We want to build a powered ankle and foot for active below-knee amputees, people who walk all day on streets, slopes and stairs and get no push-off from a passive foot. Users weigh up to 136 kg (1,335 N standing), and the push-off should feel natural for all of them. I need 135 N m peak at the ankle, at least 250 deg/s, and 18 degrees of travel each way. If the power or the processor fails, the ankle must not go limp under the wearer. The user must also be able to lock it by hand, at any angle, without power.

It has to fit existing legs. On top goes the standard male pyramid for 30 mm pylons: four-sided, 15.6 mm across its top, 9 mm high, flanks undercut 14 degrees, over a 32.4 mm dome. Build height is 205 mm at most, sole to pyramid top. The bare foot goes into a US size 11 cosmetic shell, so keep it within 255 x 75 mm. The shank has to go down a trouser leg: 120 mm deep and 75 mm wide at most. Mass target is 1.6 kg with the battery. It runs from an 18 V pack, like our service kit, for 10 hours, and charges overnight from a USB-C charger. IP67, since people get caught in rain and step in puddles.

We'll sell about 200 a year. It's a premium product, so spend where it buys strength or saves weight, but no big tooling bills. We're a small firm with an assembly and test room. Around us are shops for milling, turning, grinding, sheet metal, casting, moulding, printing, heat treatment and plating, and a board house, all used to small batches.

**Design reasoning**

X points to the toe, Z up, from the floor under the ankle axis.

**What a 136 kg wearer does to a small ankle**

1. Load cases. The drive gives 135 N m. The wearer gives more: 1,335 N on the forefoot 150 mm ahead of the axis is 200 N m. The structure is sized for 200, the motor for 135.

**Getting 135 N m into a trouser leg**

2. Layout. A reducer round the ankle axis would be about 70 mm across, and would lift an axis that should lie low in the shoe. A linear actuator forms a triangle with shank and foot instead, and the axis lies 22 mm up. Behind the ankle, the rod would pull at push-off and hang that load on retaining threads. So it stands 38 mm ahead: push-off compresses the rod, and the back is free for the battery.

3. Stroke and force. The trunnions lie at Z 131 and the rod pin at Z 8. For 20 degrees each way the rod moves 26 mm, and its arm runs from 32 mm (toe down) through 38 to 40 mm (toe up).
   - Driven: 135 / 0.038 = 3.6 kN.
   - Wearer on the toe-up stop: 200.25 / 0.04048 = 4.95 kN.
   - Wearer on a joint locked toe down: 200 / 0.0322 = 6.2 kN.

4. Screw. An 8 mm ball screw typically bears 2 to 4 kN; a planetary roller screw of that diameter bears 14 kN static. Its 1.25 mm lead gives 2π x 38 / 1.25 = 191 rotor turns per ankle turn. A coarser lead would ask more torque of a motor that already fills the barrel.

5. Motor. A frameless motor, 39 x 30 mm, sits round the screw's axis. Peak: 0.87 N m x 191 x 0.81 = 135 N m. Steady: 0.285 N m gives 44. At 0.015 N m/A, 18 V allows 1,200 rad/s, or 360 deg/s unloaded. Steady copper loss is 19² x 0.045 = 16 W, which leaves through the aluminium barrel and the trunnions.

6. Bearings. Two 7200 B angular-contact bearings take thrust both ways at trunnion height. The trunnions run in greased solid bronze, 4.6 mm long: 33 MPa driven, 56 MPa in the locked case. Each is drawn against its cheek by a fitted screw while a flat spanner holds its collar.

**Ends of travel, lock and power failure**

7. Stops. If the screw's nut met metal, the rotor would stop in one hard blow on rollers and bearings. A steel flange on the rod meets polyurethane rings instead, 14 mm up and 13 mm down from upright; the linkage uses 13.8 and 12.3. A heavy wearer rolls on to the upper ring at each stride, so the flange and the shield behind the ring are 42CrMo4.

8. Lock. Locking the ankle itself would take 200 N m. At the rotor it takes 6.2 kN x 1.25 mm / 2π = 1.2 N m, or 112 N on a pin at 11 mm radius. Twelve holes make steps of 30 / 191 = 0.16 degrees upright, and 30 / 162 = 0.19 toe down. A spring drops the pin; the lever's cam draws it out.

9. Power failure. Switches on the drive board short the motor's phases unless a watchdog holds them off, so the turning motor damps the joint without the pack.

**A stiff shank and a light foot**

10. Frame and pyramid. The frame is milled 7075, with cheeks either side of the actuator and blind honeycomb pockets. A pyramid milled in one with it would save a joint, but its neck sees about 540 MPa at 135 N m and 800 at 200, if the dome takes none. So it is a separate piece of 420 steel at 42 HRC, its stepped spigot clamped in a slit jaw. Two M5 cross bolts lie in scallops of the spigot against twist and pull.

11. Foot. Screws 20 mm apart would pull 1,335 x 0.103 / 0.02 = 6.9 kN out of a nylon forefoot. Instead, two 14 mm steel rods run from the 7075 bracket into it, and two of 10 mm into the heel. A forefoot rod sees 278 MPa where its press fit ends and 353 MPa where its wide bore starts, if the nylon carries none.

**Power, wires and water**

12. Pack. Five 18650 cells in series give 18 V x 2.5 Ah = 45 Wh and weigh 230 g. They stand in a module behind the frame, joined to the drive board by an XT30 through the web.

13. Cables. No wire crosses the ankle: a Hall sensor on the shank reads a magnet in the bracket. The motor's leads leave at the trunnions' height, where they move least. The phases go to a dry connector under the board lid, the sensor leads to sealed ones on its front.

14. Sealing. The rod sweeps 11 cm³, so the nose breathes through two membranes. A double-acting seal wipes the rod; O-rings, grommets, foam gaskets and silicone sealant close most of the rest.

**Making 200 a year**

- 7075, milled: frame, bracket. Turned: housing, nose, cap, push rod. In housing, nose and push rod the main bores open one way, for one chucking.
- 420 steel, turned, hardened, ground: foot rods, pivots, pyramid. Flanks and flats are milled.
- PA12, printed from powder: forefoot, heel, covers, battery case, lid. It needs no mould, and allows closed shapes with ways out for the powder.
- Silicone, pressed in two-plate moulds: port cover, lid grommet.
- Foam, film and polyurethane: laser cut.
- Bought: motor, screw, bearings, lined bushes, seals, cells, connectors, standard fasteners.

**Assembly and service**

1. Fix the roller nut in the push rod; join screw, shaft and rotor.
2. Fit bushes, bearings, ring nut, stator and shield in the housing; enter the spindle; fit lock disc, shaft nut and nose.
3. Add lock plate, sensor, cam, pin, spring and cap, then slip in the trunnions.
4. Weld and wire the cells; seal them in their case.
5. Press the rods into the bracket; bond on forefoot and heel.
6. Clamp the pyramid in the frame. With the actuator lying in front, plug in the phases; fit drive board, lid and ankle sensor; plug in the sensor leads.
7. Hang the actuator; fit front cover, lever, battery and hood.
8. Put one circlip in each pivot's bore, join the foot with ankle shaft and rod pin, and fit the other circlips.

The battery comes off backward after three screws: two in the hood, one under its foot.

**Check against the brief**

- Height 205 mm: met, 185.
- Foot 255 x 75 mm: met, 229.5 x 67.6.
- Shank 120 x 75 mm: met, 108 x 67 over the trunnion bosses.
- Pyramid sizes: met; the 15.6 mm is to the flanks' sharp top edges, before their chamfer.
- Mass 1.6 kg: missed; the estimate is 1.82 kg. Steel foot rods and stop parts are some of the price of the wearer's load. No cheap cure closes that gap, and the changes below widen it: would you accept a heavier ankle?
- 135 N m: to be tested. Walking asks for its peak some 10 degrees toe up, where the arm is 39.7 mm and the sum 0.87 x 2π x 39.7 / 1.25 x 0.81 = 141, only 4% over on an estimated efficiency. Upright it is 134.6, which leaves no margin; at full toe-up it is 143. At full toe-down the shorter arm leaves 114, but there the foot is leaving the ground and needs far less.
- 250 deg/s: met by calculation, but not with peak torque; about 72 N m is expected there.
- 18 degrees each way: met, 20.
- Natural push-off up to 136 kg: missed. At 3.5 W/kg that wearer needs 476 W; the pack, sagging to about 14.7 V at 30 A, gives 441 W before losses. The 72 N m at 250 deg/s is 314 W, enough for about 90 kg at most.
- Long walks: at an estimated 2.5 K/W the barrel runs 40 K over the room at the steady rating, so the controller eases off push-off for heavy wearers. For this and the missed push-off, a spring between shank and foot, wound as the toe rises, must share the work; its room between actuator, battery and heel, its stiffness, and what motor and pack must still give, are to be worked out.
- 136 kg strength: missed; most in doubt is the fatigue of pyramid neck, stop flange and forefoot rods. The 1,335 N is standing weight, with nothing added for a quick step. Before anyone walks on it, every part that bears the wearer must be recalculated for the walking loads of ISO 10328, strengthened where it falls short, and pass that standard's tests.
- Hand lock at any angle: met, within 0.19 degrees.
- Not limp without power: in doubt. The shorted motor slows the ankle but can't hold it: 200 / (191² x 0.015² / 0.045) = 1.1 rad/s, or some 63 degrees a second with full weight on the forefoot, friction aside. Tests must show whether a wearer keeps his footing at that; if not, the rotor needs a brake that holds.
- 18 V: met.
- 10 hours: missed for people who walk all day. A full push-off takes 30 A for 0.2 s, or 6 A s, so 2.5 Ah gives 1,500 of them at most, 2.5 a minute. The pack must grow, by how much depends on what the spring above saves.
- Overnight charge: met by calculation for the present pack from a 3 A source, 2.5 / 0.45 = 5.6 h plus tapering. The larger pack will take longer, and may need a stronger charger. A 0.5 A port needs over 19 h.
- IP67: to be tested.
- Premium cost: not costed. No part needs more than a simple mould.

The model that follows lacks the spring and the larger pack, and its strength is still reckoned from standing weight. All three hold up release; the strength comes first, because a break would throw the wearer.

design.py (build123d, millimetres) builds the pieces and their assembly, and ends with product, the parts list, where each made piece names the folder of its shop programs. Its other words: bodies: what moves as one, the first standing still; joins: how the copies of a body hold; joints: a tree, each at 0 in the pose drawn; holds_by: the pair that keeps a setting, or hand, or load; stops: copies that meet at the end of a range; loops: pins that close a linkage; couples: gears, screws, belts and cables; followers: pushed along until they touch; springs: their two ends; cables: drawn only; order: each copy with the way it comes from, and how far; show: about six seconds of the product at work; stands: false if it is held, hung or bolted down; part_of: the larger machine; carries: the load of its use; yearly: how many are made in a year; spec: the ratings, loads, sizes and flows of such a product; drives: what moves each axis; tools: tool points with their payload; unit: two parts of one bought reducer or screw. Part 1 of 4:

FILE: design.py
"""Powered prosthetic ankle. X points to the toe, Z up; the datum lies on the floor under the ankle axis.

Frame, bracket and covers are drawn about that datum. The actuator's pieces are drawn about its own
axis, at their heights with the ankle upright. An outline is a list of (u, v) or (u, v, corner radius).
"""
import functools
import math

from build123d import *


# Axes
HEIGHT = 185
ANKLE_Z, TRUNNION_Z, ROD_PIN_Z = 22, 131, 8
ROD_X = 38  # the actuator's axis
ANKLE_RANGE = 20  # each way
LEAD = 1.25  # roller screw
LEVER_ANGLE, LEVER_THROW = 225, 90
EDGE = 0.4  # lead-in of bores and shaft ends

# Shank frame
FRAME_HALF, BAY_HALF, BOSS_HALF = 30.8, 23.3, 11.2
FRAME_BACK, JAW_BACK, WEB_FRONT, BLOCK_FRONT = -7.5, -10.5, -4, 16.5
FRAME_TOP, SHOULDER_Z, BAY_TOP, BOSS_R = 167.8, 164.5, 149.5, 8.5
CHEEK_EDGE = [(21.3, 56), (45.7, 133, 7), (BLOCK_FRONT, 158, 9)]
FRAME_SIDE = [(-BOSS_R, ANKLE_Z - BOSS_R, 8.4), (BOSS_R, ANKLE_Z - BOSS_R, 8.4), (BOSS_R, 23.2, 6), (*CHEEK_EDGE[0], 30), *CHEEK_EDGE[1:],
              (BLOCK_FRONT, FRAME_TOP), (JAW_BACK, FRAME_TOP), (JAW_BACK, 132, 8), (FRAME_BACK, 127, 8), (FRAME_BACK, 39.5, 30), (-BOSS_R, 32, 30)]
FRAME_FRONT = [(BOSS_HALF, 10), (BOSS_HALF, 33, 5.5), (FRAME_HALF, 41, 6), (FRAME_HALF, 157.5, 4), (20, FRAME_TOP, 4)]
CLAMP_RIB, ANKLE_RIB, RIB_ROOT = (-6, 4.5), (1.5, 5.5), 2
SHOULDER = [(FRAME_HALF, 152.5, 5), (19.5, SHOULDER_Z, 5)]
JAW_SHOULDER = [(FRAME_HALF, 153.5, 5), (21, 165.4, 5)]
HAUNCH = [(BOSS_HALF, 34.5, 8), (FRAME_HALF, 54.5, 6)]
COLLAR_R, COLLAR_FOOT, COLLAR_BLEND, COLLAR_ROOT = 16, 146.5, 3.5, 2
CROTCH_Z, CROTCH_R = 29.8, 5.5
BAY = [(0, CROTCH_Z, CROTCH_R), (BAY_HALF, 55, 8), (BAY_HALF, BAY_TOP, 5.5)]
KEEL_Z, KEEL_FRONT = 141, 11.5  # the clamp's block reaches down over the board lid, round the spigot's end
LOW_BAY = [*BAY[:2], (BAY_HALF, KEEL_Z, BAY[2][2])]
VEE_TOP, VEE_R = 45, 2.7
SLIT_X, SLIT_W, SLIT_END, SLIT_HOLE = -1.3, 2, 139.3, 3
LOBE_R, LOBE_RISE = 8.5, 2.6
HEX_FLATS, HEX_PITCH, HEX_RISE, HEX_DEPTH, HEX_R, HEX_FLOOR_R = 14.2, 16.4, 14.6, 6.2, 2.2, 0.5
HEX_FIRST, HEX_ROWS, HEX_RIM = (12, 139.3), [(0, 1), (-0.5, 0.5), (-1, 0, 1), (-0.5, 0.5), (-1, 0, 1), (-0.5, 0.5)], 3.2
CLAMP_SCREWS = [(y, 161.3) for y in (-19.5, 19.5)]
CLAMP_THREAD_END, CLAMP_HOLE_END = 6.5, 8
STUB_D, STUB_FOOT, STUB_SEAT, STUB_MOUTH = 18, 150, 148.5, 0.8  # the pyramid's spigot
STUB_END_D, STUB_END, STUB_END_SEAT = 14, 140.4, 140  # its end bears at the jaw's root, where the ankle's moment has little lever to prise the jaw open
CROSS_BOLTS = [(y, 156) for y in (-10.8, 10.8)]  # under the hood they draw the jaw shut, and lie in two scallops of the spigot against twist and pull
CROSS_BOLT_D, CROSS_BOLT_HOLE, CROSS_BOLT_WELL, CROSS_BOLT_THREAD_X = 5, 5.2, 9.2, 5
ANKLE_D, ANKLE_BUSH_D, ROD_PIN_D, EYE_BUSH_D = 10, 12, 7, 9
ANKLE_FLANGE, FLANGE_ROOM = 18, 0.5  # flanged bush 10 x 12 x 12 to ISO 3547, and the room round a flange
FINE = 0.75  # pitch of the actuator's threads
PLAY, TIGHT = 0.03, 0.02  # off the diameter of pins that run in bushes, and of the reamed holes of pressed dowels
SLIP = 0.05  # off the diameter of what is clamped or bonded in a reamed seat
BUSH_OVERSIZE = 0.04  # of wrapped bushes, as sold for H7 seats
# A fitted screw draws each trunnion against its cheek's inner face with 8 kN: that face takes the moment, and the screw's shank the shear. Heights are from the middle plane
TRUNNION_D, TRUNNION_END, TRUNNION_PLAY = 12, 16.8, 0.08  # the play allows for the bushes, which close when pressed in, and whose blind seats are bored in two set-ups
TRUNNION_SHANK_D, TRUNNION_SHANK_END, TRUNNION_THREAD, TRUNNION_PITCH = 6.5, 21.9, 5, 0.5
TRUNNION_HEAD_D, TRUNNION_WELL, TRUNNION_SEAT_Y, TRUNNION_TOP, TRUNNION_KEY, TRUNNION_KEY_DEPTH = 9.6, 9.8, 29.3, 33.3, 4, 2.3
TRUNNION_FLANGE, TRUNNION_COLLAR_Y, TRUNNION_FLATS, TRUNNION_FACE_D = 16, 22.2, 14, 13  # a flat spanner 1 thick holds the collar, between barrel and cheek, while the screw is turned
TRUNNION_OUT = [((TRUNNION_D - TRUNNION_PLAY) / 2 - 0.3, TRUNNION_END), ((TRUNNION_D - TRUNNION_PLAY) / 2, TRUNNION_END + 0.3), ((TRUNNION_D - TRUNNION_PLAY) / 2, TRUNNION_COLLAR_Y, 0.5),
                (TRUNNION_FLANGE / 2, TRUNNION_COLLAR_Y), (TRUNNION_FLANGE / 2, BAY_HALF - 0.15), (TRUNNION_FACE_D / 2 + 0.3, BAY_HALF - 0.15), (TRUNNION_FACE_D / 2, BAY_HALF)]
TRUNNION_IN = [(TRUNNION_THREAD / 2, TRUNNION_END), (TRUNNION_THREAD / 2, TRUNNION_SHANK_END - 0.2), (TRUNNION_SHANK_D / 2, TRUNNION_SHANK_END - 0.2), (TRUNNION_SHANK_D / 2, BAY_HALF)]
TRUNNION_SCREW_OUT = [(TRUNNION_THREAD / 2 - EDGE, TRUNNION_END + 0.1), (TRUNNION_THREAD / 2, TRUNNION_END + 0.1 + EDGE), (TRUNNION_THREAD / 2, TRUNNION_SHANK_END),
                      ((TRUNNION_SHANK_D - PLAY) / 2 - 0.2, TRUNNION_SHANK_END), ((TRUNNION_SHANK_D - PLAY) / 2, TRUNNION_SHANK_END + 0.2), ((TRUNNION_SHANK_D - PLAY) / 2, TRUNNION_SEAT_Y),
                      (TRUNNION_HEAD_D / 2, TRUNNION_SEAT_Y), (TRUNNION_HEAD_D / 2, TRUNNION_TOP - EDGE), (TRUNNION_HEAD_D / 2 - EDGE, TRUNNION_TOP)]
TRUNNION_SCREW_GROOVES = [(TRUNNION_SHANK_END - 0.9, 0.9, 4.3)]
COVER_SCREWS, COVER_SCREW_SEAT, COVER_INSERT_X = [(y, 150.6) for y in (-26.5, 26.5)], 15.5, 27.7
COVER_PEGS, PEG_D, PEG_FLOOR = [(y, 55.5) for y in (-26, 26)], 3, 16
HOOD_SCREWS = [(y, 143) for y in (-11, 11)]
PERCH, PERCH_BACK, PERCH_SCREW_X = (-4.5, 47.3, 4.5, 51.3, 0.8), -15.5, -12  # carries the battery's foot
BOARD_SCREWS = [(y, z) for y in (-17, 17) for z in (66, 113)]
PLUG_Y, PLUG_Z, PLUG_WINDOW = -2.5, 125.1, (12, 6.4, 2.6)  # battery connector through the web
PACK_SEAT = (-22.5, 115, 22.5, 138, 2.6)  # flat for the battery in the jaw's back
BACK_GROOVE, BACK_GROOVE_W = (20, 61.5, 135.9, 3.5), 2  # for the gasket behind the battery: half width, foot, top, corner
SENSOR_Z, SENSOR_SEAT_HALF, SENSOR_HOLE_DEPTH = 24.5, 14.5, 5.5  # ankle sensor
SENSOR_SEAT_ROOT = 3  # the seat cuts into the frame's neck, so its corners are round

# Foot bracket
BRACKET_HALF, EAR_OUT, EAR_IN, EAR_R = 29.2, 24.3, 12.3, 7.5
BRACKET_SOLE, BRACKET_TOP, BRACKET_FRONT, SLAB_TOP, SLAB_FRONT, SLAB_CUT_R, SLAB_ROOT = 1.5, 28.7, 47, 13, 23, 8.5, 1
BRACKET_SIDE = [(-EAR_R, BRACKET_SOLE), (43, BRACKET_SOLE, 5), (43, 10.5, 5.2), (BRACKET_FRONT, 15, 3), (BRACKET_FRONT, BRACKET_TOP),
                (5.3, BRACKET_TOP, 6), (2.4, ANKLE_Z + EAR_R, 6), (-EAR_R, ANKLE_Z + EAR_R, 7.4)]
RAIL_START, CROWN_START = 8, 11
RAIL = [(EAR_OUT - 0.4, BRACKET_TOP, 3.5), (26.3, 26, 1.6), (BRACKET_HALF, 25.7, 1.5)]
CROWN_R = 6.5
WINDOW_R = 2.6  # for a 5 mm cutter
UPPER_WINDOW, LOWER_WINDOW, LOWER_WINDOW_FLOOR = (RAIL_START, 15.3, 25.3, 23.3), (11, 4.3, 32, 11.7), 13.8
ROD_PIN_HOLE = ROD_PIN_D - SLIP - TIGHT  # the pin is pressed in, so it neither frets nor spreads its lugs, whose stress then swings by about 60 MPa
FLANGE_RELIEF_Z, FLANGE_RELIEF_X, FLANGE_RELIEF_R = 11.9, 9.5, 5.1  # in the slab, for the flanges of the ankle's bushes
SOCKET_RELIEF_DROP, SOCKET_RELIEF_DEPTH = 1.2, 4  # it takes the feather edge from under the mouth of each forefoot rod's socket
RUN_OUTS = [(-EAR_R, LOWER_WINDOW[3], UPPER_WINDOW[1]), (LOWER_WINDOW[0], BRACKET_SOLE, LOWER_WINDOW[1]), (RAIL_START, UPPER_WINDOW[3], BRACKET_TOP)]
RUN_OUT_LENGTH, RUN_OUT_R = 6, 4
FORE_ROD_D, FORE_ROD_Y, FORE_ROD_Z, FORE_ROD_X, FORE_ROD_L = 14, (EAR_IN + BRACKET_HALF) / 2, 20, 24.5, 100
FORE_TAIL_D, FORE_TAIL_L = 12, 4.5  # rod and socket step down at the back, which leaves the metal round the window's corners
HEEL_ROD_D, HEEL_ROD_Y, HEEL_ROD_Z, HEEL_ROD_X, HEEL_ROD_L = 10, 17, 8.3, 11.5, 53
FORE_ROD_BORES, HEEL_ROD_BORE = (6.5, 11.5, 52), 5.5  # at the bracket, at the toe
FOOT_ROD_TIGHT = 0.015  # on the diameter of the rods, so that the bracket's sockets stay shut on them as they bend
BOND = 0.25  # epoxy gap on the diameter of the rods, in heel and forefoot
ANKLE_CLIP, PIN_CLIP = (21.7, 1.1, 10.4), (26.3, 0.5, 7.4)  # groove: from y, width, diameter
FOOT_MAGNET, FOOT_MAGNET_Z = (16.5, 10, 8), 7  # x, diameter, height, and its pocket's floor; the ankle sensor sees 19 mT with the toe down and 69 with it up
DRAIN = (2, -9.5, 10, 9.5, 3.1)  # grit and water fall through the slab under the ankle sensor

# Heel and forefoot
HEEL_SIDE = [(0, 0), (0, 5), (-13.5, 5, 3), (-27.5, 17.9, 22), (-42, 16.6, 1), (-50.5, 9.4, 11), (-57.8, 14, 1), (-62, 12.6), (-62, 4), (-48, 0, 40)]
SLEEVE_R, SLEEVE_FRONT, SLEEVE_BACK, SLEEVE_BLEND = 7.3, -7.7, -34, 2.5
HEEL_PLAN = [(SLEEVE_FRONT, 24.5, 3), (-48, 24.5, 24), (-61.3, 9.5, 20)]
FORE_SOLE = 3.5
FORE_SECTION = [(-26.8, FORE_SOLE), (31.5, FORE_SOLE), (35.8, 9, 8), (35.8, 26.3, 9), (23.6, 28.8, 5), (19.5, 50), (-15, 50), (-21.2, 28.8, 5), (-31.8, 26.6, 7), (-31.8, 9, 8)]
FORE_TOP = [(40, -5), (180, -5), (180, 13.4), (90, 41.4, 50), (40, 41.4)]
FORE_ENDS = [(48, 0), (159, 0), (168.2, 9, 7), (168.2, 17.1, 6.5), (160, 19.7), (160, 50), (81, 50), (75, 38, 10), (66, 27.6, 12), (48, 25.5)]
FORE_WING = [(45, 0), (48, 0), (52.5, 21.5, 5), (64, 28), (45, 28)]
FORE_PLAN = [(48.5, -32.5), (150, -32.5, 25), (170, -21), (170, 19), (146, 36.5, 30), (61, 36.5, 12), (48.5, 31.5)]
FORE_HOLLOW = [(20, -24), (57, -24, 12), (71.5, -6, 16), (71.5, 8, 16), (57, 27, 12), (20, 27)]
FORE_WAIST = [(44, 3.6), (68, 1.9), (92, -0.3)]  # x, and how far the inner side draws in there; at the back it leaves a wall that prints beside the rod
FORE_FLOOR, FORE_EDGE_R, TOE_SHOULDER_R, TOE_EDGE_R, HEEL_EDGE_R = 7, 4, 10, 1.5, 0.8
TOE_FLUTE = (14, 1.3, 7)  # a step beside each shoulder: width, depth, radius
FORE_POCKET = [(60, FORE_FLOOR), (159, FORE_FLOOR, 3), (159, 16.5, 3), (90, 37.7, 45), (82, 37.7, 3), (74, 31), (60, 31)]  # depth
FORE_POCKET_HALF, FORE_SLEEVE_D = 10.5, 19
FORE_TOE_ROOM = [(76, -25.5, 3), (141, -26.5, 20), (160, -20, 3), (160, 20, 3), (141, 30.5, 20), (76, 32.5, 3)]

# Pyramid: male adapter of the 30 mm pylon system
PYRAMID_FLATS, FLANK, NECK_Z, NECK_ROOT, DOME_R = 15.6, 14, 176, 1, 16.2
PYRAMID_BORE, PYRAMID_BORE_DEPTH, PYRAMID_MOUTH = 6.5, 4, 0.8  # it ends above the neck
STUB_OUT = [(STUB_END_D / 2 - EDGE, STUB_END), ((STUB_END_D + TIGHT) / 2, STUB_END + EDGE), ((STUB_END_D + TIGHT) / 2, STUB_FOOT, 1), (STUB_D / 2 - STUB_MOUTH, STUB_FOOT),
            ((STUB_D - PLAY) / 2, STUB_FOOT + STUB_MOUTH), ((STUB_D - PLAY) / 2, FRAME_TOP, 0.8)]
PYRAMID_OUT = [*STUB_OUT, (DOME_R - 0.3, FRAME_TOP), (DOME_R, FRAME_TOP + 0.3), (DOME_R, 169.6), (12.4, 173.7, 19), (7.2, NECK_Z - 0.3, NECK_ROOT), (9.6, 183), (7.6, HEIGHT)]
STUB_BORE, STUB_BORE_TOP = 9, 168
RIM_NOTCH = (DOME_R - 0.2, 2, 168.8)  # it marks the front: x, diameter, floor

# Front cover
COVER_FRONT, COVER_FOOT, TONGUE_HALF, TONGUE_BACK = 63.2, 51, 12.8, 49.3
COVER_PLAIN = [(14, FRAME_HALF), (44.5, FRAME_HALF, 8), (58.8, 17, 6), (COVER_FRONT, 7, 24)]
COVER_FACET = [(14, FRAME_HALF), (48, FRAME_HALF, 3), (59.9, 19, 3), (COVER_FRONT, 8, 24)]
FACET_Z = (62, 69, 128, 136)
COVER_RIM = [(10, SHOULDER_Z + 0.1), (21, SHOULDER_Z + 0.1, 10), (34, 159.5, 25), (66, 126.5)]
CHIN = [(66, 41.3), (39, 18)]
CHIN_R, RIM_R, NOTCH_EDGE_R, SEAM_R = 10, 2, 1, 0.5
COVER_ROOM_X, COVER_NECK_R, EAR_GAP, EAR_FOOT = 38.7, 21.3, 14.5, 161.5
COVER_POCKET = [(20, 28.6), (47, 28.6, 2), (57.5, 18.2, 2), (57.5, 10)]
PADLOCK_AT = (26, 26.3, 157.3)
NOTCH_SIDE, NOTCH_TOP, NOTCH_R = [(36, COVER_FOOT - 1.5), (66, 68.5), (66, 20), (36, 20)], 62.8, 8

# Hood
HOOD_FRONT = JAW_BACK - 0.1
HOOD_SIDE = [(HOOD_FRONT, 133.9), (HOOD_FRONT, SHOULDER_Z), (-22, SHOULDER_Z, 14), (-36.3, 151.5, 6), (-32.5, 142, 6), (-21, 135.6, 20)]
HOOD_PLAN = [(HOOD_FRONT + 5, FRAME_HALF), (-20, FRAME_HALF, 6), (-42, 17.4)]
HOOD_EDGE_R, RECESS_EDGE_R = 2, 1
HOOD_RECESS_HALF, HOOD_RECESS_TOP, HOOD_WALL, HOOD_SCREW_SEAT, PORT_FACE, PORT_Z = 17, 159.5, -22.5, -21, -27, 153.5
PORT_COVER, PORT_BODY, PORT_GRIP, PORT_PLUG = (27, 8, 2), (12, 6, 8.5), 0.35, 4.5
STUD_Y, STUD_D, STUD_L, STUD_BARB = 10.7, 2.4, 1.5, 3.4  # the cover stays on the hood by this stud
USB_MOUTH, USB_TONGUE = (8.4, 2.6, 6.2), (6.7, 0.7, 2.2)  # USB Type-C receptacle

# Battery module
PACK_FOOT, PACK_TOP, PACK_BACK, PACK_SEAM, PACK_HALF, PACK_NECK = 44.7, 137, -45, -19.3, 29.9, 21
PACK_PLAN = [(FRAME_BACK, 22, 2), (-9.8, 24.8, 2), (-9.8, PACK_HALF, 1), (-21.5, PACK_HALF, 14), (PACK_BACK, 18, 11)]
PACK_SLOPE, PACK_SLOPE_FOOT = 31, 129
PACK_CHAMFER = [(PACK_NECK, PACK_FOOT, 2), (PACK_HALF + 1, 54.3)]
PACK_SCOOP = [(-6, 116), (-15, 125.6, 12), (-38, 120.5, 3), (-38, 145), (-6, 145)]
SCOOP_RISE, SCOOP_ROOT, SCOOP_EDGE_R, WELL_EDGE_R = 5, 2.5, 1.5, 0.5
CELL_D, CELL_L, CELL_Z = 18.4, 65, 54  # 18650
CELLS = [(-18.15, -18.7), (-34.35, -9.35), (-18.15, 0), (-34.35, 9.35), (-18.15, 18.7)]  # in series
CELL_CAN, PAPER, CELL_RING = 63.8, 0.13, (10, 17.6, 0.3)  # fish paper round each can, and on its shoulder under the strip
STRIP, TAB = (26, 8, 0.2), (14, 8, 0.2)  # nickel-plated steel
STRIP_SHIFT = 0.7  # the lower strips lie toward their own taps, and the upper ones away from these, 2.1 from each lead's axis
TAB_ANGLE, TAB_OUT = 40, (3.9, 2.2)  # each end tab points forward and inward, and ends short of the middle cell and of the thermistor's lead
CELL_GAPS = [(-11.5, -10.4), (-23.55, -9.35), (-23.55, 9.35), (-11.5, 9.35)]  # ways for leads between the cells
LOW_TAPS, TOP_TAPS = CELL_GAPS[1:3], [(-26.2, -14), (-29.5, 6.5)]  # where the taps of the lower and of the upper strips rise to the board
TAP_FUSE, TAP_FUSE_Z = (2.8, 7.1), CELL_Z + 5  # diameter and length; one stands at the foot of each long tap
PACK_ROOM_FRONT, PACK_ROOM_BACK = -9.6, -37.5
PACK_ROOM_SIDE = [(PACK_ROOM_FRONT, 118), (PACK_ROOM_FRONT, 135.3), (-24.5, 135.3), (-24.5, 130.2), (PACK_ROOM_BACK, 122.6), (PACK_ROOM_BACK, 118)]
PACK_ROOM_SECTION = [(17.5, 118), (17.5, 128), (10.8, 128), (10.8, 136)]
PACK_SIDE_ROOM = (5.5, 17.5, 128)  # over the back of the charge board, beside the switch: from y, to y, top
LAP, LAP_Z, LAP_GAP = (28.2, 29, 3), (56, 116), 0.1  # the case's tongues in the base: from y, to y, length
TOWER = [(4.5, PACK_TOP - 1), (4.5, PORT_Z - 4), (7, PORT_Z - 4), (7, PORT_Z + 4)]  # it holds the USB socket up in a window of the hood
TOWER_FRONT, TOWER_WAY, USB_LEAD = -17.2, (-21.3, -2, -18.4, 2, 1), (-22, 5.8)
VENT_AT, LID_VENT_AT, VENT_D, LID_VENT_D, VENT_PATCH = (-14.3, 6), (6, 68), 2.5, 4.5, (7, 0.3)  # membranes in the pack's top, and over the buzzer
PACK_SCREWS, PACK_SCREW_X = [(y, z) for z, span in ((49, 9), (131.8, 14.5)) for y in (-span, span)], FRAME_BACK - 0.3  # they close the module
PACK_LUG, PACK_LUG_BACK = (-15, PACK_TOP - 3, 15, 146, 2), -13.5  # under the hood's screws
INSULATOR, INSULATOR_T = [(-35, -17, 1), (-13.5, -17, 1), (-13.5, 8.2, 1), (-17, 8.2, 1), (-17, 17, 1), (-35, 17, 1)], 0.5
INSULATOR_HOLES = [*[(*tap, 1.3) for tap in LOW_TAPS], *[(*tap, 3) for tap in TOP_TAPS]]  # the small ones hold the long taps clear of the strips' edges
BUTTON, BUTTON_AT, BUTTON_WELL, BUTTON_TRAVEL = (11.5, 15, 1.6), 10.5, 3.6, 0.8
SWITCH, SWITCH_TOP, PLUNGER_D = (8, 8, 5), -3.4, 3.5

BARREL_R, NOSE_FOOT, NOSE_JOINT, BARREL_TOP, CAP_R, CAP_TOP, CAP_CEILING = 22.2, 45, 80, 147, 19, 161, 158.7
ROD_R, ROD_TOP, EYE_R = 11.5, 71.8, 6.5
SHIELD, LOWER_STOP, UPPER_STOP = (24, 40.1, 1.5), (25, 36, 4), (24, 32, 3)  # bore, outside, thickness
NOSE_ROOM_R, NOSE_TAPER, NOSE_TAPER_TOP, SKIRT, SKIRT_R, SKIRT_ROOT = 18.5, 0.8, 76, 4, 16.8, 0.8
NOSE_THREAD, PLATE_Z, SEAL_Z, GUIDE_Z, GUIDE_TOP, GUIDE_D = 41, 90.5, 46.5, 50.5, 55, 32
STATOR_D, STATOR_BORE, STACK_Z, STACK_TOP, END_TURN, ROTOR_D, HUB_D = 39, 23.6, 95.5, 119.5, 3, 23, 14
BEARING, BEARING_Z = (10, 30, 9), 126.5
BEARING_TOP = BEARING_Z + 2 * BEARING[2]
BEARING_NUT_Z, BEARING_THREAD, BEARING_NUT_BORE, BEARING_NUT_NOTCH = 123, 31, 24.5, 3
SPIGOT_R, PILOT_R, PILOT_TOP, LOCK_ROOM_R = 17.25, 17.55, 156.2, 15.5
LOCK_PLATE_Z, LOCK_PLATE_TOP, CAM_BED, CAM_BED_X = 148.35, 153.7, 154.7, 4.5
SCREW_D, SCREW_FOOT, SCREW_TOP, NUT_D, NUT_Z, NUT_TOP, RETAINER_THREAD = 8, 30.5, 110, 19, 42, 68, 20
NUT_PIN_Z, CROSS_PIN_Z, SHAFT_FOOT, SHAFT_TOP, SHAFT_END_D = 65, 102, 94, 152, 8
# Solid bronze bushes, greased: 33 MPa at peak thrust. They also lead the motor's heat through the trunnions into the frame.
TRUNNION_FLAT, TRUNNION_FLOOR, TRUNNION_BUSH_D, TRUNNION_BUSH_TOP = 21.2, 16.5, 14, TRUNNION_COLLAR_Y - 0.1
TRUNNION_BUSH_OUT = [(TRUNNION_BUSH_D / 2 - 0.2, TRUNNION_FLOOR + 0.2), ((TRUNNION_BUSH_D + PLAY) / 2, TRUNNION_FLOOR + 0.6), ((TRUNNION_BUSH_D + PLAY) / 2, TRUNNION_FLAT),
                     (TRUNNION_FLANGE / 2, TRUNNION_FLAT), (TRUNNION_FLANGE / 2, TRUNNION_BUSH_TOP)]
TRUNNION_BUSH_IN = [(TRUNNION_D / 2, TRUNNION_FLOOR + 0.2), (TRUNNION_D / 2, TRUNNION_BUSH_TOP - EDGE), (TRUNNION_D / 2 + EDGE, TRUNNION_BUSH_TOP)]
# The rod sweeps 11 cm3, which the housing breathes through a membrane on each side of the nose, under the front cover
NOSE_VENT_Z, NOSE_VENT_D, NOSE_VENT_FLOOR, NOSE_VENT_PATCH = 70, 8, 20.5, (12, 0.3)
NOSE_OUT = [(ROD_R + 1, NOSE_FOOT), (BARREL_R - NOSE_TAPER, NOSE_FOOT, 8), (BARREL_R, NOSE_TAPER_TOP), (BARREL_R, NOSE_JOINT - 0.3), (BARREL_R - 0.3, NOSE_JOINT),
            (20.75, NOSE_JOINT), (20.75, 83.4), (NOSE_THREAD / 2, 83.7), (NOSE_THREAD / 2, PLATE_Z - 0.6), (19.9, PLATE_Z)]
NOSE_IN = [(ROD_R + 0.25, NOSE_FOOT), (ROD_R + 0.25, SEAL_Z), (14.5, SEAL_Z), (14.5, GUIDE_Z), (GUIDE_D / 2, GUIDE_Z), (GUIDE_D / 2, GUIDE_TOP - EDGE),
           (GUIDE_D / 2 + EDGE, GUIDE_TOP), (NOSE_ROOM_R, GUIDE_TOP), (NOSE_ROOM_R, PLATE_Z - 0.3), (NOSE_ROOM_R + 0.3, PLATE_Z)]
NOSE_GROOVES = [(81, 1.3, 40), (83.7, 1.3, 39.8)]
HOUSING_FOOT, SHIELD_TOP = NOSE_JOINT + 0.1, PLATE_Z + SHIELD[2]
SHIELD_OUT = [(NOSE_ROOM_R - 0.35, PLATE_Z - SKIRT), (NOSE_ROOM_R - 0.05, PLATE_Z - SKIRT + 0.3), (NOSE_ROOM_R - 0.05, PLATE_Z), (SHIELD[1] / 2, PLATE_Z), (SHIELD[1] / 2, SHIELD_TOP)]
SHIELD_IN = [(SKIRT_R + 0.3, PLATE_Z - SKIRT), (SKIRT_R, PLATE_Z - SKIRT + 0.3), (SKIRT_R, PLATE_Z, SKIRT_ROOT), (SHIELD[0] / 2, PLATE_Z), (SHIELD[0] / 2, SHIELD_TOP)]
HOUSING_OUT = [(BARREL_R - 0.3, HOUSING_FOOT), (BARREL_R, HOUSING_FOOT + 0.3), (BARREL_R, BARREL_TOP, 0.5), (PILOT_R, BARREL_TOP), (PILOT_R, PILOT_TOP - 0.5), (SPIGOT_R, PILOT_TOP - 0.2),
               (SPIGOT_R, CAP_CEILING - 0.2), (SPIGOT_R - 0.2, CAP_CEILING)]
HOUSING_IN = [(21.1, HOUSING_FOOT), (20.8, HOUSING_FOOT + 0.6), (20.8, 84.3), (NOSE_THREAD / 2, 84.6), (NOSE_THREAD / 2, SHIELD_TOP), (STATOR_D / 2 + 0.1, SHIELD_TOP),
              (STATOR_D / 2, SHIELD_TOP + 0.3), (STATOR_D / 2, STACK_TOP), (18.8, STACK_TOP), (18.8, BEARING_NUT_Z), (BEARING_THREAD / 2, BEARING_NUT_Z), (BEARING_THREAD / 2, BEARING_Z + 0.4),
              (BEARING[1] / 2 + 0.1, BEARING_Z + 0.4), (BEARING[1] / 2, BEARING_Z + 0.8), (BEARING[1] / 2, BEARING_TOP), (12.5, BEARING_TOP), (12.5, BEARING_TOP + 1.5),
              (14.6, BEARING_TOP + 1.5), (14.6, LOCK_PLATE_Z), (LOCK_ROOM_R, LOCK_PLATE_Z), (LOCK_ROOM_R, CAP_CEILING - 0.3), (LOCK_ROOM_R + 0.3, CAP_CEILING)]
HOUSING_GROOVES = [(156.7, 1.3, 33)]
HOUSING_INNER_GROOVES = [(PLATE_Z, SHIELD[2], 41.3), (BEARING_Z - 0.7, 1.1, BEARING_THREAD + 0.3)]
BEARING_NUT_OUT = [(BEARING_THREAD / 2 - 0.3, BEARING_NUT_Z), (BEARING_THREAD / 2, BEARING_NUT_Z + 0.3), (BEARING_THREAD / 2, BEARING_Z - 0.6), (BEARING_THREAD / 2 - 0.6, BEARING_Z)]
# Three phases and the winding's thermistor leave the top of the stator by slanted holes, so that they are drawn through as it slides home
LEAD_ANGLES, LEAD_R, LEAD_SLANT, LEAD_D, LEAD_HOLE = (144, 156, 168, 180), 17.3, 30, 1.6, 2.6
PHASE_D = 1.9  # 1.5 mm2 in thin PTFE
ENCODER_ANGLE, ENCODER_Z = 200, 154.7
CAP_SCREW_ANGLES, CAP_SCREW_Z, CAP_SCREW_SEAT = (90, 165), 150.4, 18.8
SPINDLE_D, SPINDLE_FLATS, SPINDLE_TOP, STOP_PIN_R = 8, 5.5, 163.7, 7
CAP_OUT = [(CAP_R - 0.2, BARREL_TOP + 0.1), (CAP_R, BARREL_TOP + 0.3), (CAP_R, CAP_TOP, 1)]
# The O-ring passes the notch in a wider bore, and is squeezed only above it
CAP_IN = [(PILOT_R + 0.35, BARREL_TOP + 0.1), (PILOT_R + 0.05, BARREL_TOP + 0.8), (PILOT_R + 0.05, PILOT_TOP), (SPIGOT_R + 0.05, PILOT_TOP + 0.7), (SPIGOT_R + 0.05, CAP_CEILING),
          (SPINDLE_D / 2 + 0.35, CAP_CEILING), (SPINDLE_D / 2 + 0.05, CAP_CEILING + 0.3), (SPINDLE_D / 2 + 0.05, CAP_TOP)]
CAP_NOTCH = (237, 27.5, PILOT_TOP, 2.6)  # angle, width, top, corner radius
ROD_OUT = [(ROD_R, ROD_PIN_Z - EYE_R), (ROD_R, ROD_TOP - 0.3), (ROD_R - 0.3, ROD_TOP)]
ROD_WELL_D, ROD_WELL_Z = 9, 14.5
ROD_IN = [(ROD_WELL_D / 2, NUT_Z), (NUT_D / 2, NUT_Z), (NUT_D / 2, NUT_TOP - 1.5), (RETAINER_THREAD / 2, NUT_TOP - 1.5), (RETAINER_THREAD / 2, ROD_TOP - 0.2), (RETAINER_THREAD / 2 + 0.2, ROD_TOP)]
ROD_INNER_GROOVES = [(NUT_TOP - 1.5, 1.5, 20.2)]
EYE_SIDE = [(-EYE_R + 1.3, ROD_PIN_Z - EYE_R, 4.5), (EYE_R - 1.3, ROD_PIN_Z - EYE_R, 4.5), (ROD_R + 0.5, 24), (ROD_R + 0.5, 80), (-ROD_R - 0.5, 80), (-ROD_R - 0.5, 24)]
EYE_FLAT_TOP, EYE_RAMP = 17, 30  # the seal slides up the ramps at the end of the flats
# The retainer's flange strikes the stop rings; a cone, which enters the upper ring, backs its root
STRIKER_R, STRIKER_Z, STRIKER_TOP, RETAINER_TOP = SKIRT_R - 0.5, ROD_TOP + 0.2, 73.5, 76.5
RETAINER_OUT = [(9.4, NUT_TOP), (RETAINER_THREAD / 2, NUT_TOP + 0.6), (RETAINER_THREAD / 2, STRIKER_Z), (STRIKER_R, STRIKER_Z, 0.5), (STRIKER_R, STRIKER_TOP - 0.3),
                (STRIKER_R - 0.3, STRIKER_TOP), (11.2, STRIKER_TOP, 1.5), (9.2, RETAINER_TOP)]
RETAINER_IN = [(5, NUT_TOP), (5, RETAINER_TOP)]
RETAINER_RELIEF, SPANNER_R, SPANNER_D, SPANNER_DEPTH = (9.45, STRIKER_Z - 1.2, STRIKER_R, STRIKER_Z, 0.5), 7.1, 2, 2
SHAFT_OUT = [(8.5, SHAFT_FOOT), (8.5, STACK_Z), (HUB_D / 2 - 0.02, STACK_Z), (HUB_D / 2 - 0.02, BEARING_Z - 0.3), (HUB_D / 2 - 0.3, BEARING_Z), (BEARING[0] / 2, BEARING_Z),
             (BEARING[0] / 2, BEARING_TOP - 1), (BEARING[0] / 2 - EDGE, BEARING_TOP - 0.6), (SHAFT_END_D / 2, BEARING_TOP - 0.6), (SHAFT_END_D / 2, SHAFT_TOP - 0.5), (SHAFT_END_D / 2 - 0.5, SHAFT_TOP)]
SHAFT_MAGNET, MAGNET_POCKET = (4, 2), 2.5  # shaft and nut are non-magnetic, and the sensor sees about 60 mT
KEY, KEY_Z = (2, 2, 4), 146
DISC_R, DISC_Z, DISC_TOP, LOCK_R, LOCK_HOLES, LOCK_PIN_D, LOCK_HOLE_D = 14.2, 146.4, 148, 11, 12, 4.2, 4.4
DISC_OUT = [(7.5, BEARING_TOP), (7.5, DISC_Z), (DISC_R, DISC_Z), (DISC_R, DISC_TOP)]
DISC_IN = [(SHAFT_END_D / 2 + 0.32, BEARING_TOP), (SHAFT_END_D / 2 + 0.02, BEARING_TOP + 0.3), (SHAFT_END_D / 2 + 0.02, DISC_TOP)]
LOCK_PLATE_OUT = [(LOCK_ROOM_R - 0.33, LOCK_PLATE_Z), (LOCK_ROOM_R - 0.03, LOCK_PLATE_Z + 0.3), (LOCK_ROOM_R - 0.03, CAM_BED)]
LOCK_PLATE_IN = [(8, LOCK_PLATE_Z), (8, CAM_BED)]
CAM_Z, CAM_FACE, CAM_TOP, CAM_R, CAM_HUB_R, CAM_SECTOR = CAM_BED + 0.1, 157.5, CAP_CEILING - 0.05, 15.2, 4.6, 72
CAM_SLOT, CAM_SEATS, HEAD_SLOPE = 4.4, (5.4, 11.5), math.tan(math.radians(30))  # the mouths of the pin's two seats, unlocked and locked, are countersinks of 120 degrees
PIN_RISE, PIN_DROP = (CAM_SEATS[0] - CAM_SLOT) / 2 * HEAD_SLOPE, (CAM_SEATS[1] - CAM_SEATS[0]) / 2 * HEAD_SLOPE
PIN_R, PIN_HEAD_R, PIN_TOP = LOCK_PIN_D / 2 - 0.02, 3.5, 158.25
LOCK_PIN_OUT = [(PIN_R - 0.3, LOCK_PLATE_Z), (PIN_R, LOCK_PLATE_Z + 0.3), *[(r, CAM_FACE + (r - CAM_SEATS[0] / 2) * HEAD_SLOPE) for r in (PIN_R, PIN_HEAD_R)], (PIN_HEAD_R, PIN_TOP)]
SPRING_D, SPRING_WIRE, SPRING_SEAT_D, SPRING_Z, SPRING_TOP = 2.8, 0.4, 3, LOCK_PLATE_Z + 1, CAP_CEILING + 0.6
SPRING_FREE, SPRING_COILS = 14, 11  # 6 N unlocked, 3.4 N locked
CAM_OUT = [(CAM_R, CAM_Z), (CAM_R, CAM_FACE), (CAM_HUB_R, CAM_FACE), (CAM_HUB_R, CAM_TOP), (SPINDLE_D / 2, CAM_TOP), (SPINDLE_D / 2, SPINDLE_TOP - 0.3), (SPINDLE_D / 2 - 0.3, SPINDLE_TOP)]
CAM_GROOVES, CAM_THREAD_Z, CAM_HOLE_Z = [(159.3, 1.3, 6.5)], 158.5, 157.7
LEVER_Z, LEVER_SCREW_Z = CAP_TOP + 0.1, 164.7
LEVER_HUB = [(0, LEVER_Z), (10, LEVER_Z), (10, 162.2), (8.6, 162.8, 1.5), (7.6, 165.9, 1.8), (0, 165.9)]
LEVER_TAB, LEVER_TAB_W = [(3.5, 162), (9, LEVER_Z + 0.3), (18.5, LEVER_Z + 0.3), (18.5, 169.2), (7.5, 169.2), (3.5, 165)], 4

# Boards
DRIVE_BOARD, DRIVE_BOARD_X, DRIVE_BOARD_Z = (41, 73, 1.6), -2, 98.5
LID_HALF, LID_Z, LID_FRONT, LID_WALL, LID_FACE, LID_SCREW_SEAT, GASKET, SQUEEZED = 22.9, (59.8, 137.2), 11.4, 1.8, 1.4, 9, 1.5, 1
# Sealed connectors stand on the lid's front, in the corners of the bay: diameter, length of the socket, diameter of its stub through the lid, length of the plug
SENSOR_SOCKET = (7, 7.5, 5, 14)
SENSOR_STUBS = [(-18.3, 126), (-18.3, 86), (18.3, 126)]  # y and z, for the rotor sensor, the ankle sensor and the winding's thermistor
# The phases' MR60 connector lies dry under the lid, between two ribs: width and height; length of the socket, and of the plug's body and nose
MR60, MR60_SOCKET, MR60_PLUG, MR60_NOSE, MR60_PITCH, MR60_MOUTH_Z, MR60_RIB = (20.5, 8.2), 18, 11, 7.5, 6.5, 98, (1.4, 6)
PHASE_X, PHASE_PITCH = LID_FRONT - LID_FACE - MR60[1] / 2, 3.5
LID_NOTCH, LID_GROMMET_GRIP, LID_GROMMET_FLANGE = (6, 8.6, 2.5), 0.2, (1.2, 1.2)  # for the phases, in the lid's lower wall: half width, front, corner; the flanges' width and thickness
XT30, XT30_SHROUD, XT30_NOSE, XT30_PINS, XT30_PITCH = (10.2, 5.2), 10.7, 6, 8.05, 5  # width and height; XT30UPB-M on the drive board; nose, and pins behind the shoulder, of the XT30PW-F

POWER_MOUTH, POWER_HOLE, MOTOR_PITCH = DRIVE_BOARD_X - XT30_SHROUD, 1.8, 3.5
BATTERY_PINS = [(PLUG_Y + side * XT30_PITCH / 2, PLUG_Z - DRIVE_BOARD_Z) for side in (1, -1)]
MOTOR_PINS = [(11 + k * MOTOR_PITCH, DRIVE_BOARD[1] / 2 - 10) for k in (1, 0, -1)]
GAP_PAD = (-14, 88, 14, 114)
CELL_FLOOR = CELL_Z - STRIP[2] - SQUEEZED
CHARGE_BOARD, CHARGE_BOARD_X, CHARGE_BOARD_Z = (27.5, 37, 1.2), (PACK_ROOM_FRONT + PACK_ROOM_BACK) / 2, 121.3
CHARGE_NOTCH = (POWER_MOUTH - 0.3 - CHARGE_BOARD_X, PLUG_Y - 6, CHARGE_BOARD[0], PLUG_Y + 6, 1)  # for the XT30's shroud
SENSOR_BOARD, SENSOR_SCREWS = (-12.3, 4, 10, 0.8), [(-9, -7), (-9, 7)]  # from x, to x, half width, thickness; the chip is at 0
SENSOR_PADS_X, SENSOR_CAP_H = -5.5, 2.6
SENSOR_RELIEF, SENSOR_RELIEF_DEPTH = (-5.5, SENSOR_Z - SENSOR_PADS_X - 1.5, 5.5, SENSOR_Z - SENSOR_PADS_X + 1.5, 1.5), 1.8  # in the frame, for the ends of the leads


def rounded(points):
    """A face through an outline's corners, each with its radius."""
    corners = [Vector(p[0], p[1]) for p in points]
    edges, ends = [], []
    for k, p in enumerate(points):
        at, radius = corners[k], p[2] if len(p) > 2 else 0
        back, on = (corners[k - 1] - at).normalized(), (corners[(k + 1) % len(points)] - at).normalized()
        half = math.radians(back.get_angle(on)) / 2
        if radius and half < math.pi / 2 - 1e-4:
            reach = radius / math.tan(half)
            crest = at + (back + on).normalized() * (radius / math.sin(half) - radius)
            ends.append((at + back * reach, crest, at + on * reach))
        else:
            ends.append((at, None, at))
    for (start, crest, end), after in zip(ends, ends[1:] + ends[:1]):
        if crest is not None:
            edges.append(Edge.make_three_point_arc(start, crest, end))
        if (after[0] - end).length > 1e-6:
            edges.append(Edge.make_line(end, after[0]))
    face = Face(Wire(edges))
    return face if face.normal_at().Z > 0 else -face


def both_sides(half, across=0):
    """An outline from its half; across is the coordinate that changes sign."""
    other = [tuple(-c if k == across else c for k, c in enumerate(p)) for p in reversed(half) if p[across]]
    return half + other


def oblong(u0, v0, u1, v1, radius=0):
    return [(u0, v0, radius), (u1, v0, radius), (u1, v1, radius), (u0, v1, radius)]


def prism(points, plane, start, end, floor_r=0):
    """An outline drawn out along the plane's normal; floor_r rounds the edges at its start."""
    with BuildPart() as part:
        with BuildSketch(plane.offset(start)):
            add(rounded(points))
        extrude(amount=end - start)
        if floor_r:
            fillet(part.faces().sort_by(Axis(plane.origin, plane.z_dir * (end - start)))[0].edges(), floor_r)
    return part.part


def turned(outside, inside=(), grooves=(), inner_grooves=()):
    """A body of revolution about Z from (radius, z) profiles; a groove is (from z, width, diameter)."""
    inside = inside or [(0, outside[0][1]), (0, outside[-1][1])]
    with BuildPart() as part:
        with BuildSketch(Plane.XZ):
            add(rounded([*outside, *reversed(inside)]))
            for z, width, d in grooves:
                add(rounded(oblong(d / 2, z, 50, z + width)), mode=Mode.SUBTRACT)
            for z, width, d in inner_grooves:
                add(rounded(oblong(0, z, d / 2, z + width)), mode=Mode.SUBTRACT)
        revolve(axis=Axis.Z)
    return part.part


def ring(bore, outside, z0, z1):
    return turned([(outside / 2, z0), (outside / 2, z1)], [(bore / 2, z0), (bore / 2, z1)])


def drilled(at, way, d, depth, mouth=0, point=False):
    """The room of a hole that starts at a point: with a chamfered mouth, and a flat floor or a drill's point."""
    wall = [(d / 2 + mouth, 0), (d / 2, mouth)] if mouth else [(d / 2, 0)]
    floor = [(d / 2, depth), (0, depth + (0.18 * d if point else 0))]
    with BuildPart() as part:
        with BuildSketch(Plane.XZ):
            add(rounded([(0, 0), *wall, *floor]))
        revolve(axis=Axis.Z)
    return part.part.moved(Plane(at, z_dir=way).location)


def between(part, one, other):
    """The edges at which faces of one kind meet faces of another."""
    first = {edge for face in part.faces().filter_by(one) for edge in face.edges()}
    return [edge for face in part.faces().filter_by(other) for edge in face.edges() if edge in first]


def polar(radius, angle, z=0):
    return Vector(radius * math.cos(math.radians(angle)), radius * math.sin(math.radians(angle)), z)


def pin_profile(d, half):
    return [(d / 2 - EDGE, -half), (d / 2, -half + EDGE), (d / 2, half - EDGE), (d / 2 - EDGE, half)]


SIDES = (-1, 1)
ANKLE_SHAFT_OUT, ROD_PIN_OUT = pin_profile(ANKLE_D - PLAY, ANKLE_CLIP[0] - 0.05), pin_profile(ROD_PIN_D - SLIP, PIN_CLIP[0] - 0.05)
FORE_TAIL_R, FORE_ROD_R, FORE_STEP = (FORE_TAIL_D + FOOT_ROD_TIGHT) / 2, (FORE_ROD_D + FOOT_ROD_TIGHT) / 2, FORE_TAIL_L + EDGE - FORE_ROD_L / 2
FORE_ROD_OUT = [*pin_profile(2 * FORE_TAIL_R, FORE_ROD_L / 2)[:2], (FORE_TAIL_R, FORE_STEP), (FORE_ROD_R, FORE_STEP + FORE_ROD_R - FORE_TAIL_R), *pin_profile(2 * FORE_ROD_R, FORE_ROD_L / 2)[2:]]
HEEL_ROD_OUT = pin_profile(HEEL_ROD_D + FOOT_ROD_TIGHT, HEEL_ROD_L / 2)
GUIDE_OUT = [(GUIDE_D / 2 - 0.3, GUIDE_Z), (GUIDE_D / 2 + 0.04, GUIDE_Z + 0.6), (GUIDE_D / 2 + 0.04, GUIDE_TOP)]
GUIDE_IN = [(ROD_R + 0.12, GUIDE_Z), (ROD_R + 0.12, GUIDE_TOP - 0.4), (ROD_R + 0.52, GUIDE_TOP)]  # the bore closes when pressed in, and when warm
BOARD_PLANE = Plane((DRIVE_BOARD_X, 0, DRIVE_BOARD_Z), x_dir=(0, 1, 0), z_dir=(1, 0, 0))
ANKLE_SENSOR_PLANE = Plane((BOSS_R, 0, SENSOR_Z), x_dir=(0, 0, -1), z_dir=(1, 0, 0))
BUTTON_PLANE = Plane((PACK_BACK + polar(BUTTON_AT, PACK_SLOPE).X, 0, PACK_SLOPE_FOOT + polar(BUTTON_AT, PACK_SLOPE).Y),
                     x_dir=(polar(1, PACK_SLOPE).X, 0, polar(1, PACK_SLOPE).Y), z_dir=(-polar(1, PACK_SLOPE).Y, 0, polar(1, PACK_SLOPE).X))


def honeycomb():
    """The fourteen pockets of a cheek, in (x, z): hexagons trimmed to leave a rim round the cheek and the trunnion."""
    keep = HEX_RIM + HEX_R
    with BuildSketch() as field:
        add(rounded([(FRAME_BACK, 40), (CHEEK_EDGE[0][0] - 5, 40), CHEEK_EDGE[1][:2], CHEEK_EDGE[2][:2], (FRAME_BACK, CHEEK_EDGE[2][1])]))
        offset(amount=-keep, kind=Kind.INTERSECTION)
        with Locations((ROD_X, TRUNNION_Z)):
            Circle(LOBE_R + HEX_PITCH - HEX_FLATS + HEX_R, mode=Mode.SUBTRACT)
    with BuildSketch() as cells:
        with Locations([(HEX_FIRST[0] + column * HEX_PITCH, HEX_FIRST[1] - row * HEX_RISE) for row, columns in enumerate(HEX_ROWS) for column in columns]):
            RegularPolygon(HEX_FLATS / 2 - HEX_R, 6, major_radius=False, rotation=30)
        add(field.sketch, mode=Mode.INTERSECT)
    return [Face(cell.outer_wire().offset_2d(HEX_R)) for cell in cells.faces()]


def collar_plan():
    """The round boss behind the clamp jaw, blended into the jaw's back."""
    with BuildSketch() as plan:
        Circle(COLLAR_R)
        add(rounded(oblong(JAW_BACK, -18, JAW_BACK + 3, 18)))
        fillet([v for v in plan.vertices() if abs(v.X - JAW_BACK) < 0.01 and abs(v.Y) < COLLAR_R], COLLAR_BLEND)
    return plan.sketch


def make_frame():
    lobe_face = FRAME_HALF + LOBE_RISE
    with BuildPart() as frame:
        add(prism(both_sides(FRAME_FRONT), Plane.YZ, -20, 50))
        for side in SIDES:
            with Locations(Plane((ROD_X, side * FRAME_HALF, TRUNNION_Z), z_dir=(0, side, 0))):
                Cone(LOBE_R, LOBE_R - LOBE_RISE, LOBE_RISE, align=(Align.CENTER, Align.CENTER, Align.MIN))
        add(prism(FRAME_SIDE, Plane.XZ, -40, 40), mode=Mode.INTERSECT)
        # shoulders beside the clamp rib, haunches beside the ankle rib
        for shoulder, start, end in ((SHOULDER, CLAMP_RIB[1], 50), (JAW_SHOULDER, CLAMP_RIB[0], -20)):
            (y0, z0, r0), top = shoulder
            add(prism(both_sides([top, (y0, z0, r0), (y0, z0 - 4), (y0 + 6, z0 - 4), (y0 + 6, 180)]), Plane.YZ, start, end, RIB_ROOT), mode=Mode.SUBTRACT)
        haunch = [(BOSS_HALF, 5), *HAUNCH, (FRAME_HALF, 60), (40, 60), (40, 5)]
        for side in SIDES:
            for start, end in ((ANKLE_RIB[1], 50), (ANKLE_RIB[0], -20)):
                add(prism([(side * p[0], *p[1:]) for p in haunch], Plane.YZ, start, end, RIB_ROOT), mode=Mode.SUBTRACT)
        with BuildSketch(Plane.XY.offset(COLLAR_FOOT)):
            add(collar_plan())
        extrude(amount=JAW_SHOULDER[1][1] - COLLAR_FOOT)
        add(ring(0, 2 * COLLAR_R, SHOULDER_Z - 1, FRAME_TOP))
        root = turned([(COLLAR_R + COLLAR_ROOT, SHOULDER_Z - 1), (COLLAR_R + COLLAR_ROOT, SHOULDER_Z), (COLLAR_R, SHOULDER_Z, COLLAR_ROOT), (COLLAR_R, FRAME_TOP)])
        add(root & prism(oblong(CLAMP_RIB[1], -20, BLOCK_FRONT, 20), Plane.XY, SHOULDER_Z - 1, FRAME_TOP))
        # bay between the cheeks, open to the back below the web
        add([prism(both_sides(outline), Plane.YZ, floor, 50) for outline, floor in ((LOW_BAY, WEB_FRONT), (BAY, KEEL_FRONT))], mode=Mode.SUBTRACT)
        add(prism(oblong(-BAY_HALF, 135, BAY_HALF, 175), Plane.YZ, BLOCK_FRONT, 50), mode=Mode.SUBTRACT)
        add(prism(vee_window(), Plane.YZ, -20, WEB_FRONT), mode=Mode.SUBTRACT)
        add(prism(oblong(-SENSOR_SEAT_HALF, 10, SENSOR_SEAT_HALF, 50), Plane.YZ, BOSS_R, 30, SENSOR_SEAT_ROOT), mode=Mode.SUBTRACT)
        add(prism(oblong(*SENSOR_RELIEF), Plane.YZ, BOSS_R - SENSOR_RELIEF_DEPTH, BOSS_R), mode=Mode.SUBTRACT)
        add(prism(port_outline(PLUG_WINDOW), Plane.YZ, -20, 0), mode=Mode.SUBTRACT)
        add(prism(oblong(*PACK_SEAT), Plane.YZ, -20, FRAME_BACK), mode=Mode.SUBTRACT)
        with BuildSketch(Plane.YZ.offset(FRAME_BACK)):
            add(rounded(back_groove(BACK_GROOVE_W / 2)))
            add(rounded(back_groove(-BACK_GROOVE_W / 2)), mode=Mode.SUBTRACT)
        extrude(amount=SQUEEZED, mode=Mode.SUBTRACT)
        add(prism(oblong(*PERCH), Plane.YZ, PERCH_BACK, FRAME_BACK))
        # clamp for the pyramid
        add([drilled((0, 0, FRAME_TOP), (0, 0, -1), STUB_D, FRAME_TOP - STUB_SEAT, STUB_MOUTH), drilled((0, 0, STUB_SEAT), (0, 0, -1), STUB_END_D, STUB_SEAT - STUB_END_SEAT)], mode=Mode.SUBTRACT)
        add(prism(oblong(SLIT_X - SLIT_W / 2, SLIT_END, SLIT_X + SLIT_W / 2, 175), Plane.XZ, -40, 40), mode=Mode.SUBTRACT)
        holes = [drilled((SLIT_X, -40, SLIT_END), (0, 1, 0), SLIT_HOLE, 80)]
        for y, z in CLAMP_SCREWS:
            holes += [drilled((JAW_BACK, y, z), (1, 0, 0), 3.4, SLIT_X - JAW_BACK), drilled((SLIT_X, y, z), (1, 0, 0), 3, CLAMP_HOLE_END - SLIT_X, point=True)]
        for y, z in CROSS_BOLTS:
            holes += [drilled((JAW_BACK, y, z), (-1, 0, 0), CROSS_BOLT_WELL, 6), drilled((JAW_BACK, y, z), (1, 0, 0), CROSS_BOLT_HOLE, CROSS_BOLT_THREAD_X - JAW_BACK),
                      drilled((JAW_BACK, y, z), (1, 0, 0), CROSS_BOLT_D, BLOCK_FRONT - JAW_BACK)]
        # pivots
        for side in SIDES:
            holes += [drilled((0, side * BOSS_HALF, ANKLE_Z), (0, -side, 0), ANKLE_BUSH_D, BOSS_HALF + 1, EDGE), drilled((0, side * BOSS_HALF, ANKLE_Z), (0, side, 0), ANKLE_FLANGE + FLANGE_ROOM, 5),
                      *[drilled((ROD_X, side * lobe_face, TRUNNION_Z), (0, -side, 0), d, lobe_face - floor) for d, floor in ((TRUNNION_WELL, TRUNNION_SEAT_Y), (TRUNNION_SHANK_D, BAY_HALF))]]
        # fixings of covers, battery, board and sensor
        for y, z in COVER_SCREWS:
            holes += [drilled((JAW_BACK, y, z), (1, 0, 0), 5, COVER_SCREW_SEAT - JAW_BACK), drilled((JAW_BACK, y, z), (1, 0, 0), 2.9, 45)]
        holes += [drilled((PEG_FLOOR, y, z), (1, 0, 0), PEG_D + 0.2, 8) for y, z in COVER_PEGS]
        holes += [drilled((JAW_BACK, y, z), (1, 0, 0), 3, SLIT_X - JAW_BACK) for y, z in HOOD_SCREWS]
        holes += [drilled((PERCH_SCREW_X, 0, PERCH[1]), (0, 0, 1), 3, 5)]
        holes += [drilled((WEB_FRONT, y, z), (-1, 0, 0), 2.5, 5) for y, z in BOARD_SCREWS]
        holes += [drilled((BOSS_R, y, SENSOR_Z - x), (-1, 0, 0), 2, SENSOR_HOLE_DEPTH, point=True) for x, y in SENSOR_SCREWS]
        add(holes, mode=Mode.SUBTRACT)
        # honeycomb
        with BuildPart(mode=Mode.PRIVATE) as pockets:
            with BuildSketch(Plane.XZ.offset(FRAME_HALF - HEX_DEPTH)):
                add(honeycomb())
            extrude(amount=HEX_DEPTH)
            fillet(pockets.edges().group_by(Axis.Y)[-1], HEX_FLOOR_R)
        add([pockets.part, pockets.part.mirror(Plane.XZ)], mode=Mode.SUBTRACT)
        cheeks = [face for face in frame.faces().filter_by(Plane.XZ) if len(face.inner_wires()) > len(HEX_ROWS)]
        chamfer([edge for face in cheeks for mouth in face.inner_wires() for edge in mouth.edges()], EDGE)
    return frame.part


def back_groove(out):
    half, foot, top, corner = BACK_GROOVE
    return oblong(-half - out, foot - out, half + out, top + out, corner + out)


def vee_window():
    return both_sides([BAY[0], (BAY[1][0] * (VEE_TOP - CROTCH_Z) / (BAY[1][1] - CROTCH_Z), VEE_TOP, VEE_R)])


def flank_outline():
    """What the cutter takes from one side of the pyramid, in (x, z): down the flank, round its root, and out square to it."""
    neck = Vector(PYRAMID_FLATS / 2 - (HEIGHT - NECK_Z) * math.tan(math.radians(FLANK)), NECK_Z)
    up, out = polar(12, 90 - FLANK), polar(12, -FLANK)
    return [(neck.X, neck.Y, NECK_ROOT), *[(corner.X, corner.Y) for corner in (neck + out, neck + out + up, neck + up)]]


def make_pyramid():
    with BuildPart() as pyramid:
        add(turned(PYRAMID_OUT))
        flank = prism(flank_outline(), Plane.XZ, -15, 15)
        with PolarLocations(0, 4):
            add(flank, mode=Mode.SUBTRACT)
        x, d, floor = RIM_NOTCH
        add([drilled((0, 0, HEIGHT), (0, 0, -1), PYRAMID_BORE, PYRAMID_BORE_DEPTH, PYRAMID_MOUTH, point=True), drilled((x, 0, floor), (0, 0, 1), d, 5),
             drilled((0, 0, STUB_END), (0, 0, 1), STUB_BORE, STUB_BORE_TOP - STUB_END, EDGE, point=True),
             *[drilled((-STUB_D, y, z), (1, 0, 0), CROSS_BOLT_HOLE, 2 * STUB_D) for y, z in CROSS_BOLTS]], mode=Mode.SUBTRACT)
    return pyramid.part


def flange_relief():
    return both_sides([(-EAR_R - 8, -EAR_IN), (FLANGE_RELIEF_X, -EAR_IN, FLANGE_RELIEF_R)], 1)
